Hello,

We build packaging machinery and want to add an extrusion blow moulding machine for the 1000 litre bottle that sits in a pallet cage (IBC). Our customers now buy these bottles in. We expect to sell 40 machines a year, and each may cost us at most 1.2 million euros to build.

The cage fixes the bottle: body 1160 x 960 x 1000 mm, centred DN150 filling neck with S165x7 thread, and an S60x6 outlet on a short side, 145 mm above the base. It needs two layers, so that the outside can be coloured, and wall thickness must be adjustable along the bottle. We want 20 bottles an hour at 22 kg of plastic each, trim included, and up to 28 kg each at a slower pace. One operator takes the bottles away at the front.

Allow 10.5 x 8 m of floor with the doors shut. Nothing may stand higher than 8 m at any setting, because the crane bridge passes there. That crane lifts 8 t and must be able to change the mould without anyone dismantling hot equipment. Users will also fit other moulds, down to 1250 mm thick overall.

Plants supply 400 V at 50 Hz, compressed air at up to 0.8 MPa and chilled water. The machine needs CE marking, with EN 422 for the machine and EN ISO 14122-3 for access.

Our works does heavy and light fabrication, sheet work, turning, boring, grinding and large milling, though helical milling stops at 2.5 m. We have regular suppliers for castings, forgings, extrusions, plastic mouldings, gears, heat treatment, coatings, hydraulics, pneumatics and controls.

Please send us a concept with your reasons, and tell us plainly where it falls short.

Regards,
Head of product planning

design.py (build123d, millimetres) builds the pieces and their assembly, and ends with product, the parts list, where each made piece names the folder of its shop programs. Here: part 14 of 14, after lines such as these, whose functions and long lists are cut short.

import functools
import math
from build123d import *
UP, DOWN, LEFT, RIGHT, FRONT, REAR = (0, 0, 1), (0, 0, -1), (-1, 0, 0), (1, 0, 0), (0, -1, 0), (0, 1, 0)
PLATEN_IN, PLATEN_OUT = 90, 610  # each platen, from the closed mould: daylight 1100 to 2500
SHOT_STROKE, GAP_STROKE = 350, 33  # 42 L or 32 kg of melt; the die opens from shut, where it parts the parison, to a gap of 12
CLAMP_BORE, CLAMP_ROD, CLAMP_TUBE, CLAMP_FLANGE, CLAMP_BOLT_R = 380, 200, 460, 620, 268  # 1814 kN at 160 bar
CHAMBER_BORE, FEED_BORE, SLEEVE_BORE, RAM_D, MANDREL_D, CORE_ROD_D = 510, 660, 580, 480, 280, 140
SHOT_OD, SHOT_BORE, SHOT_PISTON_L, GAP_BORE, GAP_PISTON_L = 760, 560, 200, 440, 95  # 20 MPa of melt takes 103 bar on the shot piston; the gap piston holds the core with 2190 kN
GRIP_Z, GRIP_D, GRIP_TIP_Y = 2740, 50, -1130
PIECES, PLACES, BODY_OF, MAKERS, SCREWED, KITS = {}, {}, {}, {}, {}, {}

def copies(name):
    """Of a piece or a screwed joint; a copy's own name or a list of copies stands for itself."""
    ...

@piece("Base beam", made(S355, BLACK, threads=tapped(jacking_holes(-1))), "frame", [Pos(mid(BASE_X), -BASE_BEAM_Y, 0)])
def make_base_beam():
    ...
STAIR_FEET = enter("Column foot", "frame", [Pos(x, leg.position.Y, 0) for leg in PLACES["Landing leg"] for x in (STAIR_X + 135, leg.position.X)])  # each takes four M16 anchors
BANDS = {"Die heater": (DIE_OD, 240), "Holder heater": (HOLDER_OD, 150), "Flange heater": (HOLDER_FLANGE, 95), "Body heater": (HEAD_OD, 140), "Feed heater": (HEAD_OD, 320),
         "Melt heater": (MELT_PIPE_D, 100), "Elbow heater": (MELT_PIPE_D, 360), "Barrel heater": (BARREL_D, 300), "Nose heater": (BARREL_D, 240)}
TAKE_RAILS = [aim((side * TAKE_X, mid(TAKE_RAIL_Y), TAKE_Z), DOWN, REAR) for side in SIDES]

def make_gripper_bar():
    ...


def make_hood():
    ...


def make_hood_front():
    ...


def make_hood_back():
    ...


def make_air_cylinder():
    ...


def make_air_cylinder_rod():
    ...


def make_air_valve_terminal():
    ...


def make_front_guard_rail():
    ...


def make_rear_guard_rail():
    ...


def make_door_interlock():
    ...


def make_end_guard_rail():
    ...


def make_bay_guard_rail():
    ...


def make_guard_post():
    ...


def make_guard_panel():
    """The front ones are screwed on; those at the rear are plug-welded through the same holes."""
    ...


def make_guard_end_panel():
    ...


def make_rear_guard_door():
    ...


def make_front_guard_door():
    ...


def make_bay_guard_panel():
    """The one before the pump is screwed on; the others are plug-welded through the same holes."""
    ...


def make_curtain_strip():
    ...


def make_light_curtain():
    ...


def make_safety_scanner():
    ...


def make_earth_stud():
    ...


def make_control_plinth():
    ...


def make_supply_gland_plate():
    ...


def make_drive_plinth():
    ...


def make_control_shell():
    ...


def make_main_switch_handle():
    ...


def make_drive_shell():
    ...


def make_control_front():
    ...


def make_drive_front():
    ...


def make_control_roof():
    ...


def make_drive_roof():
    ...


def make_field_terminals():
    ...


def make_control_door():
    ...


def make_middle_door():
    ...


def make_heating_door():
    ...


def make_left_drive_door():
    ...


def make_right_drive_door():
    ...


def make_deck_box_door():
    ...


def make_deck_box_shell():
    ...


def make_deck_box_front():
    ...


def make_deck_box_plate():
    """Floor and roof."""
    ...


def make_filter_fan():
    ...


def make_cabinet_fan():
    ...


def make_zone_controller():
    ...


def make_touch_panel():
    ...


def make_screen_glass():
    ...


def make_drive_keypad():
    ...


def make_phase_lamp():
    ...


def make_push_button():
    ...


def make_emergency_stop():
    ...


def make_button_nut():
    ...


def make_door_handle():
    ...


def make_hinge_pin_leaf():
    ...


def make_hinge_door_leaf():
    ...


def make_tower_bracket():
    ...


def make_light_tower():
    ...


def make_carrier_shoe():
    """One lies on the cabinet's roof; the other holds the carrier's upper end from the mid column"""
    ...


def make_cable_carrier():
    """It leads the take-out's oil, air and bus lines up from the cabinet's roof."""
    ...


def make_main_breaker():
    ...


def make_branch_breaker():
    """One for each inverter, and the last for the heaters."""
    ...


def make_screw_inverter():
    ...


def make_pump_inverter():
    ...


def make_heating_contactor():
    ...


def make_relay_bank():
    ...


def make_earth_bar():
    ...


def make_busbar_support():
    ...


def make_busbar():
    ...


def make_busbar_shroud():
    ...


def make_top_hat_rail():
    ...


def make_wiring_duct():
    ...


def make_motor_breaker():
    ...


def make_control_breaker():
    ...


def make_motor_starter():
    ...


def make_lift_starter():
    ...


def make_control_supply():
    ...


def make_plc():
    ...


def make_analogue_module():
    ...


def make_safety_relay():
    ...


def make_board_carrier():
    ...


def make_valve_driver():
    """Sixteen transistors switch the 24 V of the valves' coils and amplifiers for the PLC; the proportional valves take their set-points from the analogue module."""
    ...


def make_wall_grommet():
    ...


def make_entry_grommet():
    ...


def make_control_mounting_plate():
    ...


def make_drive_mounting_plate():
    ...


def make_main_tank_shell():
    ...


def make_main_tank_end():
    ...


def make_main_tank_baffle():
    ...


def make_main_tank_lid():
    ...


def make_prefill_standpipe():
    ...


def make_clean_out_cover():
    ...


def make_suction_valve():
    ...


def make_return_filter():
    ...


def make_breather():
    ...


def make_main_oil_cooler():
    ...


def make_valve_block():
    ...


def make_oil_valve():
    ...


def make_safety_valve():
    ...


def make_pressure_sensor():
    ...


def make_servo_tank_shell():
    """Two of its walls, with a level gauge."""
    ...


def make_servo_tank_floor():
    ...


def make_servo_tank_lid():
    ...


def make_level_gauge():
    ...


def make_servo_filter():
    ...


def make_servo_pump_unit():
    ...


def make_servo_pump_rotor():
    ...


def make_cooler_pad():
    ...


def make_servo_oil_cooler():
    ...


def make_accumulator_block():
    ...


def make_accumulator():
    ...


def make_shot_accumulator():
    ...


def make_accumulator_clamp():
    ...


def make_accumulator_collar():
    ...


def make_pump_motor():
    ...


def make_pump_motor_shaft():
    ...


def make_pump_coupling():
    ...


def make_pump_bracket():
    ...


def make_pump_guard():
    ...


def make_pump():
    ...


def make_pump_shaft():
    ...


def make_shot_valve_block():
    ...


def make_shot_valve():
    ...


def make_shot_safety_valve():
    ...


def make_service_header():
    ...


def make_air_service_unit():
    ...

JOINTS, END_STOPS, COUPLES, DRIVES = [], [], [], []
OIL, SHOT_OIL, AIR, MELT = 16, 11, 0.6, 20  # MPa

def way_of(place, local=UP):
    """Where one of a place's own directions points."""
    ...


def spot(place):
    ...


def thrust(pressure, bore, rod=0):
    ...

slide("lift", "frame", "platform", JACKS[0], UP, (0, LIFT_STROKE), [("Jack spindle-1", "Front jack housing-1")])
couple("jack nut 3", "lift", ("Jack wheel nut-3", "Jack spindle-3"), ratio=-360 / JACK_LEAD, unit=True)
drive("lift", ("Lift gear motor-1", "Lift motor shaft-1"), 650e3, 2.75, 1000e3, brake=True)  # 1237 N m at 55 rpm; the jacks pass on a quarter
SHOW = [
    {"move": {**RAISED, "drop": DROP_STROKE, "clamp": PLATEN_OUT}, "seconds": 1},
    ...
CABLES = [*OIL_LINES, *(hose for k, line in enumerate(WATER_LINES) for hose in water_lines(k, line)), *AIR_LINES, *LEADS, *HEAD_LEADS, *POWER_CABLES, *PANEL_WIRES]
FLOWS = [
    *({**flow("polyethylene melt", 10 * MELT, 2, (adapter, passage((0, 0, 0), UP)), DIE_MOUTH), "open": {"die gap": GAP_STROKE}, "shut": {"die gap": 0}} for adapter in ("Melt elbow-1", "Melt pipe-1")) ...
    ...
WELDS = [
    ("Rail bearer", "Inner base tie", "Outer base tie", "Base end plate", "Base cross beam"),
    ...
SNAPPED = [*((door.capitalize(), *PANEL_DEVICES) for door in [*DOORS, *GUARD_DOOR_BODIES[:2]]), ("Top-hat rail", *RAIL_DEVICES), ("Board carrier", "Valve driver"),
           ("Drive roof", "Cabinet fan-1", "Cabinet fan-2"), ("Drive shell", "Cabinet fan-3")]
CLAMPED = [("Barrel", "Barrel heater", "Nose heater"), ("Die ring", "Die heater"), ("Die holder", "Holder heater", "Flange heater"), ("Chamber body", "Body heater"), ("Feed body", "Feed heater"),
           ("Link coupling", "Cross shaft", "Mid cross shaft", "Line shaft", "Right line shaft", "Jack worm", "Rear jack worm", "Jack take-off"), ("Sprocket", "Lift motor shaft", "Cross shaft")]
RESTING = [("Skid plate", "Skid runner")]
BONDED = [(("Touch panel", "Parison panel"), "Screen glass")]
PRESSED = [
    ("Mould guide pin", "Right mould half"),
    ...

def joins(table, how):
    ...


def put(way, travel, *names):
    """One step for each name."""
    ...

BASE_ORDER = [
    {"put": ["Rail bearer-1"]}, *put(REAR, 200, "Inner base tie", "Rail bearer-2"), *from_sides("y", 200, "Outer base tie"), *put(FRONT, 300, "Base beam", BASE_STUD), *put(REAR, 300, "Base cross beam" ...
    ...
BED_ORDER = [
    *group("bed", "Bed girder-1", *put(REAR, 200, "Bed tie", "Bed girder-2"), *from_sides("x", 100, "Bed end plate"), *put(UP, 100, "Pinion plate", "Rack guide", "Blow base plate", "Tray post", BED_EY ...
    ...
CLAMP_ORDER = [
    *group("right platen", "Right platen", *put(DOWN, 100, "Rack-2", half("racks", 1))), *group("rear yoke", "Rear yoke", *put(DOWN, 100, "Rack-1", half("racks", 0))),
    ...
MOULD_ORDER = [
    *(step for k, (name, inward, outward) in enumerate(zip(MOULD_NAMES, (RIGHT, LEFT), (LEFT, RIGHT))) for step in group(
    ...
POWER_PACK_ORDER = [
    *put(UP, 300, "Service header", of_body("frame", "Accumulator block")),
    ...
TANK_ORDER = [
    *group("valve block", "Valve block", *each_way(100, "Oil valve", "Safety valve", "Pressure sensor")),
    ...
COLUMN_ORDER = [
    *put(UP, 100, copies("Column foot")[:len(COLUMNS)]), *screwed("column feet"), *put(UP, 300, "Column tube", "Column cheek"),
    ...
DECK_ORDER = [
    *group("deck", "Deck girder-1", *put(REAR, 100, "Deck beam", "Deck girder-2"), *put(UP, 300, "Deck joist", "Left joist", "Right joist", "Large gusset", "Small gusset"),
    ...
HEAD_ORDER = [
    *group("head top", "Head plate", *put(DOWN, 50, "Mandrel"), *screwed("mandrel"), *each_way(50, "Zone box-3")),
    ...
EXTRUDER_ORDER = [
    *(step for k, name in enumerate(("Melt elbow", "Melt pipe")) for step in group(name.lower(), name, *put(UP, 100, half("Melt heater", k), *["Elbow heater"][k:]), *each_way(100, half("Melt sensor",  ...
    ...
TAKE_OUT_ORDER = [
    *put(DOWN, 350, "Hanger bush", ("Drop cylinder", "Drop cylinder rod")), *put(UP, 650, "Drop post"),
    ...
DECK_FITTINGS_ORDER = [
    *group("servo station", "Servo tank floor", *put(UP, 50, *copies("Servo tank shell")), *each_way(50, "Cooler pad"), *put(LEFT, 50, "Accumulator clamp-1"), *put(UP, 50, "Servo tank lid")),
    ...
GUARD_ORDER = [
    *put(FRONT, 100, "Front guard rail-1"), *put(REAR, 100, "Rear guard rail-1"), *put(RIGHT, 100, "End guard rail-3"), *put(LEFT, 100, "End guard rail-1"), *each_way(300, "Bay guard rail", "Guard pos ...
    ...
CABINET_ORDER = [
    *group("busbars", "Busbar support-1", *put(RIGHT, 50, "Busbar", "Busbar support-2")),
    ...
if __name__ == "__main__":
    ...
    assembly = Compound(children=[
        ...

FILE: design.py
        *[place * make_gripper_bar() for place in PLACES["Gripper bar"]],  # Gripper bar
        *[place * make_hood() for place in PLACES["Hood"]],  # Hood
        *[place * make_hood_front() for place in PLACES["Hood front"]],  # Hood front
        *[place * make_hood_back() for place in PLACES["Hood back"]],  # Hood back
        *[place * make_air_cylinder() for place in PLACES["Air cylinder"]],  # Air cylinder
        *[place * make_air_cylinder_rod() for place in PLACES["Air cylinder rod"]],  # Air cylinder rod
        *[place * make_air_valve_terminal() for place in PLACES["Air valve terminal"]],  # Air valve terminal
        *[place * make_front_guard_rail() for place in PLACES["Front guard rail"]],  # Front guard rail
        *[place * make_rear_guard_rail() for place in PLACES["Rear guard rail"]],  # Rear guard rail
        *[place * make_door_interlock() for place in PLACES["Door interlock"]],  # Door interlock
        *[place * make_end_guard_rail() for place in PLACES["End guard rail"]],  # End guard rail
        *[place * make_bay_guard_rail() for place in PLACES["Bay guard rail"]],  # Bay guard rail
        *[place * make_guard_post() for place in PLACES["Guard post"]],  # Guard post
        *[place * make_guard_panel() for place in PLACES["Guard panel"]],  # Guard panel
        *[place * make_guard_end_panel() for place in PLACES["Guard end panel"]],  # Guard end panel
        *[place * make_rear_guard_door() for place in PLACES["Rear guard door"]],  # Rear guard door
        *[place * make_front_guard_door() for place in PLACES["Front guard door"]],  # Front guard door
        *[place * make_bay_guard_panel() for place in PLACES["Bay guard panel"]],  # Bay guard panel
        *[place * make_curtain_strip() for place in PLACES["Curtain strip"]],  # Curtain strip
        *[place * make_light_curtain() for place in PLACES["Light curtain"]],  # Light curtain
        *[place * make_safety_scanner() for place in PLACES["Safety scanner"]],  # Safety scanner
        *[place * make_earth_stud() for place in PLACES["Earth stud"]],  # Earth stud
        *[place * make_control_plinth() for place in PLACES["Control plinth"]],  # Control plinth
        *[place * make_supply_gland_plate() for place in PLACES["Supply gland plate"]],  # Supply gland plate
        *[place * make_drive_plinth() for place in PLACES["Drive plinth"]],  # Drive plinth
        *[place * make_control_shell() for place in PLACES["Control shell"]],  # Control shell
        *[place * make_main_switch_handle() for place in PLACES["Main switch handle"]],  # Main switch handle
        *[place * make_drive_shell() for place in PLACES["Drive shell"]],  # Drive shell
        *[place * make_control_front() for place in PLACES["Control front"]],  # Control front
        *[place * make_drive_front() for place in PLACES["Drive front"]],  # Drive front
        *[place * make_control_roof() for place in PLACES["Control roof"]],  # Control roof
        *[place * make_drive_roof() for place in PLACES["Drive roof"]],  # Drive roof
        *[place * make_field_terminals() for place in PLACES["Field terminals"]],  # Field terminals
        *[place * make_control_door() for place in PLACES["Control door"]],  # Control door
        *[place * make_middle_door() for place in PLACES["Middle door"]],  # Middle door
        *[place * make_heating_door() for place in PLACES["Heating door"]],  # Heating door
        *[place * make_left_drive_door() for place in PLACES["Left drive door"]],  # Left drive door
        *[place * make_right_drive_door() for place in PLACES["Right drive door"]],  # Right drive door
        *[place * make_deck_box_door() for place in PLACES["Deck box door"]],  # Deck box door
        *[place * make_deck_box_shell() for place in PLACES["Deck box shell"]],  # Deck box shell
        *[place * make_deck_box_front() for place in PLACES["Deck box front"]],  # Deck box front
        *[place * make_deck_box_plate() for place in PLACES["Deck box plate"]],  # Deck box plate
        *[place * make_filter_fan() for place in PLACES["Filter fan"]],  # Filter fan
        *[place * make_cabinet_fan() for place in PLACES["Cabinet fan"]],  # Cabinet fan
        *[place * make_zone_controller() for place in PLACES["Zone controller"]],  # Zone controller
        *[place * make_touch_panel() for place in PLACES["Touch panel"]],  # Touch panel
        *[place * make_touch_panel() for place in PLACES["Parison panel"]],  # Parison panel
        *[place * make_screen_glass() for place in PLACES["Screen glass"]],  # Screen glass
        *[place * make_drive_keypad() for place in PLACES["Drive keypad"]],  # Drive keypad
        *[place * make_phase_lamp() for place in PLACES["Phase lamp"]],  # Phase lamp
        *[place * make_push_button() for place in PLACES["Push button"]],  # Push button
        *[place * make_emergency_stop() for place in PLACES["Emergency stop"]],  # Emergency stop
        *[place * make_button_nut() for place in PLACES["Button nut"]],  # Button nut
        *[place * make_door_handle() for place in PLACES["Door handle"]],  # Door handle
        *[place * make_hinge_pin_leaf() for place in PLACES["Cabinet hinge pin leaf"]],  # Cabinet hinge pin leaf
        *[place * make_hinge_pin_leaf() for place in PLACES["Guard hinge pin leaf"]],  # Guard hinge pin leaf
        *[place * make_hinge_door_leaf() for place in PLACES["Cabinet hinge door leaf"]],  # Cabinet hinge door leaf
        *[place * make_hinge_door_leaf() for place in PLACES["Guard hinge door leaf"]],  # Guard hinge door leaf
        *[place * make_tower_bracket() for place in PLACES["Tower bracket"]],  # Tower bracket
        *[place * make_light_tower() for place in PLACES["Light tower"]],  # Light tower
        *[place * make_carrier_shoe() for place in PLACES["Carrier shoe"]],  # Carrier shoe
        *[place * make_cable_carrier() for place in PLACES["Cable carrier"]],  # Cable carrier
        *[place * make_main_breaker() for place in PLACES["Main breaker"]],  # Main breaker
        *[place * make_branch_breaker() for place in PLACES["Branch breaker"]],  # Branch breaker
        *[place * make_screw_inverter() for place in PLACES["Screw inverter"]],  # Screw inverter
        *[place * make_pump_inverter() for place in PLACES["Pump inverter"]],  # Pump inverter
        *[place * make_heating_contactor() for place in PLACES["Heating contactor"]],  # Heating contactor
        *[place * make_relay_bank() for place in PLACES["Relay bank"]],  # Relay bank
        *[place * make_earth_bar() for place in PLACES["Earth bar"]],  # Earth bar
        *[place * make_busbar_support() for place in PLACES["Busbar support"]],  # Busbar support
        *[place * make_busbar() for place in PLACES["Busbar"]],  # Busbar
        *[place * make_busbar_shroud() for place in PLACES["Busbar shroud"]],  # Busbar shroud
        *[place * make_top_hat_rail() for place in PLACES["Top-hat rail"]],  # Top-hat rail
        *[place * make_wiring_duct() for place in PLACES["Wiring duct"]],  # Wiring duct
        *[place * make_motor_breaker() for place in PLACES["Motor breaker"]],  # Motor breaker
        *[place * make_control_breaker() for place in PLACES["Control breaker"]],  # Control breaker
        *[place * make_motor_starter() for place in PLACES["Motor starter"]],  # Motor starter
        *[place * make_lift_starter() for place in PLACES["Lift starter"]],  # Lift starter
        *[place * make_control_supply() for place in PLACES["Control supply"]],  # Control supply
        *[place * make_plc() for place in PLACES["PLC"]],  # PLC
        *[place * make_analogue_module() for place in PLACES["Analogue module"]],  # Analogue module
        *[place * make_safety_relay() for place in PLACES["Safety relay"]],  # Safety relay
        *[place * make_board_carrier() for place in PLACES["Board carrier"]],  # Board carrier
        *[place * make_valve_driver() for place in PLACES["Valve driver"]],  # Valve driver
        *[place * make_wall_grommet() for place in PLACES["Wall grommet"]],  # Wall grommet
        *[place * make_entry_grommet() for place in PLACES["Entry grommet"]],  # Entry grommet
        *[place * make_control_mounting_plate() for place in PLACES["Control mounting plate"]],  # Control mounting plate
        *[place * make_drive_mounting_plate() for place in PLACES["Drive mounting plate"]],  # Drive mounting plate
        *[place * make_main_tank_shell() for place in PLACES["Main tank shell"]],  # Main tank shell
        *[place * make_main_tank_end() for place in PLACES["Main tank end"]],  # Main tank end
        *[place * make_main_tank_baffle() for place in PLACES["Main tank baffle"]],  # Main tank baffle
        *[place * make_main_tank_lid() for place in PLACES["Main tank lid"]],  # Main tank lid
        *[place * make_prefill_standpipe() for place in PLACES["Prefill standpipe"]],  # Prefill standpipe
        *[place * make_clean_out_cover() for place in PLACES["Clean-out cover"]],  # Clean-out cover
        *[place * make_suction_valve() for place in PLACES["Suction valve"]],  # Suction valve
        *[place * make_return_filter() for place in PLACES["Return filter"]],  # Return filter
        *[place * make_breather() for place in PLACES["Breather"]],  # Breather
        *[place * make_main_oil_cooler() for place in PLACES["Main oil cooler"]],  # Main oil cooler
        *[place * make_valve_block() for place in PLACES["Valve block"]],  # Valve block
        *[place * make_oil_valve() for place in PLACES["Oil valve"]],  # Oil valve
        *[place * make_safety_valve() for place in PLACES["Safety valve"]],  # Safety valve
        *[place * make_pressure_sensor() for place in PLACES["Pressure sensor"]],  # Pressure sensor
        *[place * make_servo_tank_shell() for place in PLACES["Servo tank shell"]],  # Servo tank shell
        *[place * make_servo_tank_floor() for place in PLACES["Servo tank floor"]],  # Servo tank floor
        *[place * make_servo_tank_lid() for place in PLACES["Servo tank lid"]],  # Servo tank lid
        *[place * make_level_gauge() for place in PLACES["Level gauge"]],  # Level gauge
        *[place * make_servo_filter() for place in PLACES["Servo filter"]],  # Servo filter
        *[place * make_servo_pump_unit() for place in PLACES["Servo pump unit"]],  # Servo pump unit
        *[place * make_servo_pump_rotor() for place in PLACES["Servo pump rotor"]],  # Servo pump rotor
        *[place * make_cooler_pad() for place in PLACES["Cooler pad"]],  # Cooler pad
        *[place * make_servo_oil_cooler() for place in PLACES["Servo oil cooler"]],  # Servo oil cooler
        *[place * make_accumulator_block() for place in PLACES["Accumulator block"]],  # Accumulator block
        *[place * make_accumulator() for place in PLACES["Accumulator"]],  # Accumulator
        *[place * make_shot_accumulator() for place in PLACES["Shot accumulator"]],  # Shot accumulator
        *[place * make_accumulator_clamp() for place in PLACES["Accumulator clamp"]],  # Accumulator clamp
        *[place * make_accumulator_collar() for place in PLACES["Accumulator collar"]],  # Accumulator collar
        *[place * make_pump_motor() for place in PLACES["Pump motor"]],  # Pump motor
        *[place * make_pump_motor_shaft() for place in PLACES["Pump motor shaft"]],  # Pump motor shaft
        *[place * make_pump_coupling() for place in PLACES["Pump coupling"]],  # Pump coupling
        *[place * make_pump_bracket() for place in PLACES["Pump bracket"]],  # Pump bracket
        *[place * make_pump_guard() for place in PLACES["Pump guard"]],  # Pump guard
        *[place * make_pump() for place in PLACES["Pump"]],  # Pump
        *[place * make_pump_shaft() for place in PLACES["Pump shaft"]],  # Pump shaft
        *[place * make_shot_valve_block() for place in PLACES["Shot valve block"]],  # Shot valve block
        *[place * make_shot_valve() for place in PLACES["Shot valve"]],  # Shot valve
        *[place * make_shot_safety_valve() for place in PLACES["Shot safety valve"]],  # Shot safety valve
        *[place * make_service_header() for place in PLACES["Service header"]],  # Service header
        *[place * make_air_service_unit() for place in PLACES["Air service unit"]],  # Air service unit
    ])

    product = {
        "name": "Two-layer extrusion blow moulding machine for 1000 L IBC bottles",
        "yearly": 40,
        "pieces": PIECES,
        "bodies": {body: [copy for copy, its in BODY_OF.items() if its == body] for body in dict.fromkeys(BODY_OF.values())},
        "joins": [*joins(WELDS, "weld"), *joins(CLAMPED, "clamp"), *joins(PRESSED, "press"), *joins(SNAPPED, "snap"), *joins(BONDED, "glue"), *joins(RESTING, "rests")],  # the welds are MAG fillets, TIG on stainless sheet
        "joints": JOINTS,
        "stops": END_STOPS,
        "couples": COUPLES,
        "drives": DRIVES,
        "tools": [{"on": "Gripper bar-1", "at": [0, GRIP_TIP_Y, GRIP_Z], "payload_kg": 35}],  # a bottle with its flash
        "stands": False,
        "mounted": ["Base beam-1", "Rear base beam-1", "Control plinth-1", "Drive plinth-1", *STAIR_FEET],
        "fills": [{"in": "Main tank shell-1", "of": "mineral oil", "litres": 1000}, {"in": "Servo tank shell-1", "of": "mineral oil", "litres": 120}],
        "carries": [{"on": ["Front walkway-1"], "newtons": 2000}, {"on": ["Stair tread-3"], "newtons": 1500}],
        # Supplies: 400 V 3~ N PE, 800 A, from the floor's trench through the main breaker to the busbars; 230 V 10 A from the control breaker; 24 V 20 A from the control supply.
        # Screw motors, 2 x 110 kW, 200 A: branch breaker, inverter, a cable through the cabinet's roof and the walkway.
        # Pump motor, 45 kW, 85 A: branch breaker, inverter, a cable along the base.
        # Lift, servo pump and loader motors: motor breaker and starters; the lift's cable climbs a column, the others pass the riser and the deck box.
        # Heaters, 170 kW: branch breaker, contactor, relay banks, riser, deck box, zone boxes; each thermocouple returns that way to its controller. No relay carries over 27.5 A: the feed heater has three.
        # Valves: safety relay, valve driver, field terminals, a lead to each plug; seven set-points from the analogue module, the servo valve's from the parison panel; the air valves hang on the bus.
        # Fans, 230 V 630 W: control breaker, a lead round each door's hinge or up the drive cabinet's right wall.
        # Position and pressure sensors: analogue module. End and reed switches: PLC and air valve terminals.
        # Earth: from the bars to each door, the base and, by the cables' earth cores, each motor and the platform.
        # Stop buttons: safety relay, which takes the torque off the inverters and the supply off the valves. Light curtain, scanner and door interlocks: its second group, which shuts both safety valves.
        "cables": CABLES,
        "order": [*BASE_ORDER, *BED_ORDER, *CLAMP_ORDER, *MOULD_ORDER, *POWER_PACK_ORDER, *COLUMN_ORDER, *TANK_ORDER, *DECK_ORDER, *HEAD_ORDER, *EXTRUDER_ORDER, *TAKE_OUT_ORDER,
                  *DECK_FITTINGS_ORDER, *GUARD_ORDER, *CABINET_ORDER, *put(UP, 100, "Bottle")],
        "show": SHOW,
        "spec": {
            "size": [9400, None, 6800],
            "grams": 70e6,
            "volts": 400, "watts": 426e3,
            "hot": dict.fromkeys(copies(list(BANDS)), 230),
            "mates": [["Servo valve block-1", "NG6 subplate"], ["Valve block-1", "NG10 subplate"], ["Water manifold-1", "G1/2 port"], ["Blow pin-1", "G1/4 port"], ["Left mould half-1", "G1 port"],
                      ["Take-out beam-1", "rail bed 30", spot(TAKE_RAILS[0]), way_of(TAKE_RAILS[0])], ["Carriage plate-1", "square block 30 table"], ["Control door-1", "22 hole"], ["Heating door-1", "cutout 48"]],
            "work": [{"drive": "clamp", "by": "fluid", "out": "clamp", "travel": PLATEN_IN + PLATEN_OUT, "newtons": 1800e3, "rated": round(thrust(OIL, CLAMP_BORE))},
                     {"drive": "shot", "by": "fluid", "out": "shot", "travel": SHOT_STROKE, "newtons": round(thrust(MELT, RAM_D, MANDREL_D)), "rated": round(thrust(SHOT_OIL, SHOT_BORE, CORE_ROD_D))}],
            "loads": [*({"in": copy, "bar": 10 * OIL} for copy in ("Clamp barrel-1", "Shot barrel-1", "Gap barrel-1")), {"in": "Chamber body-1", "bar": 10 * MELT}, {"in": "Barrel-1", "bar": 400}],
            "flows": FLOWS,
        },
    }
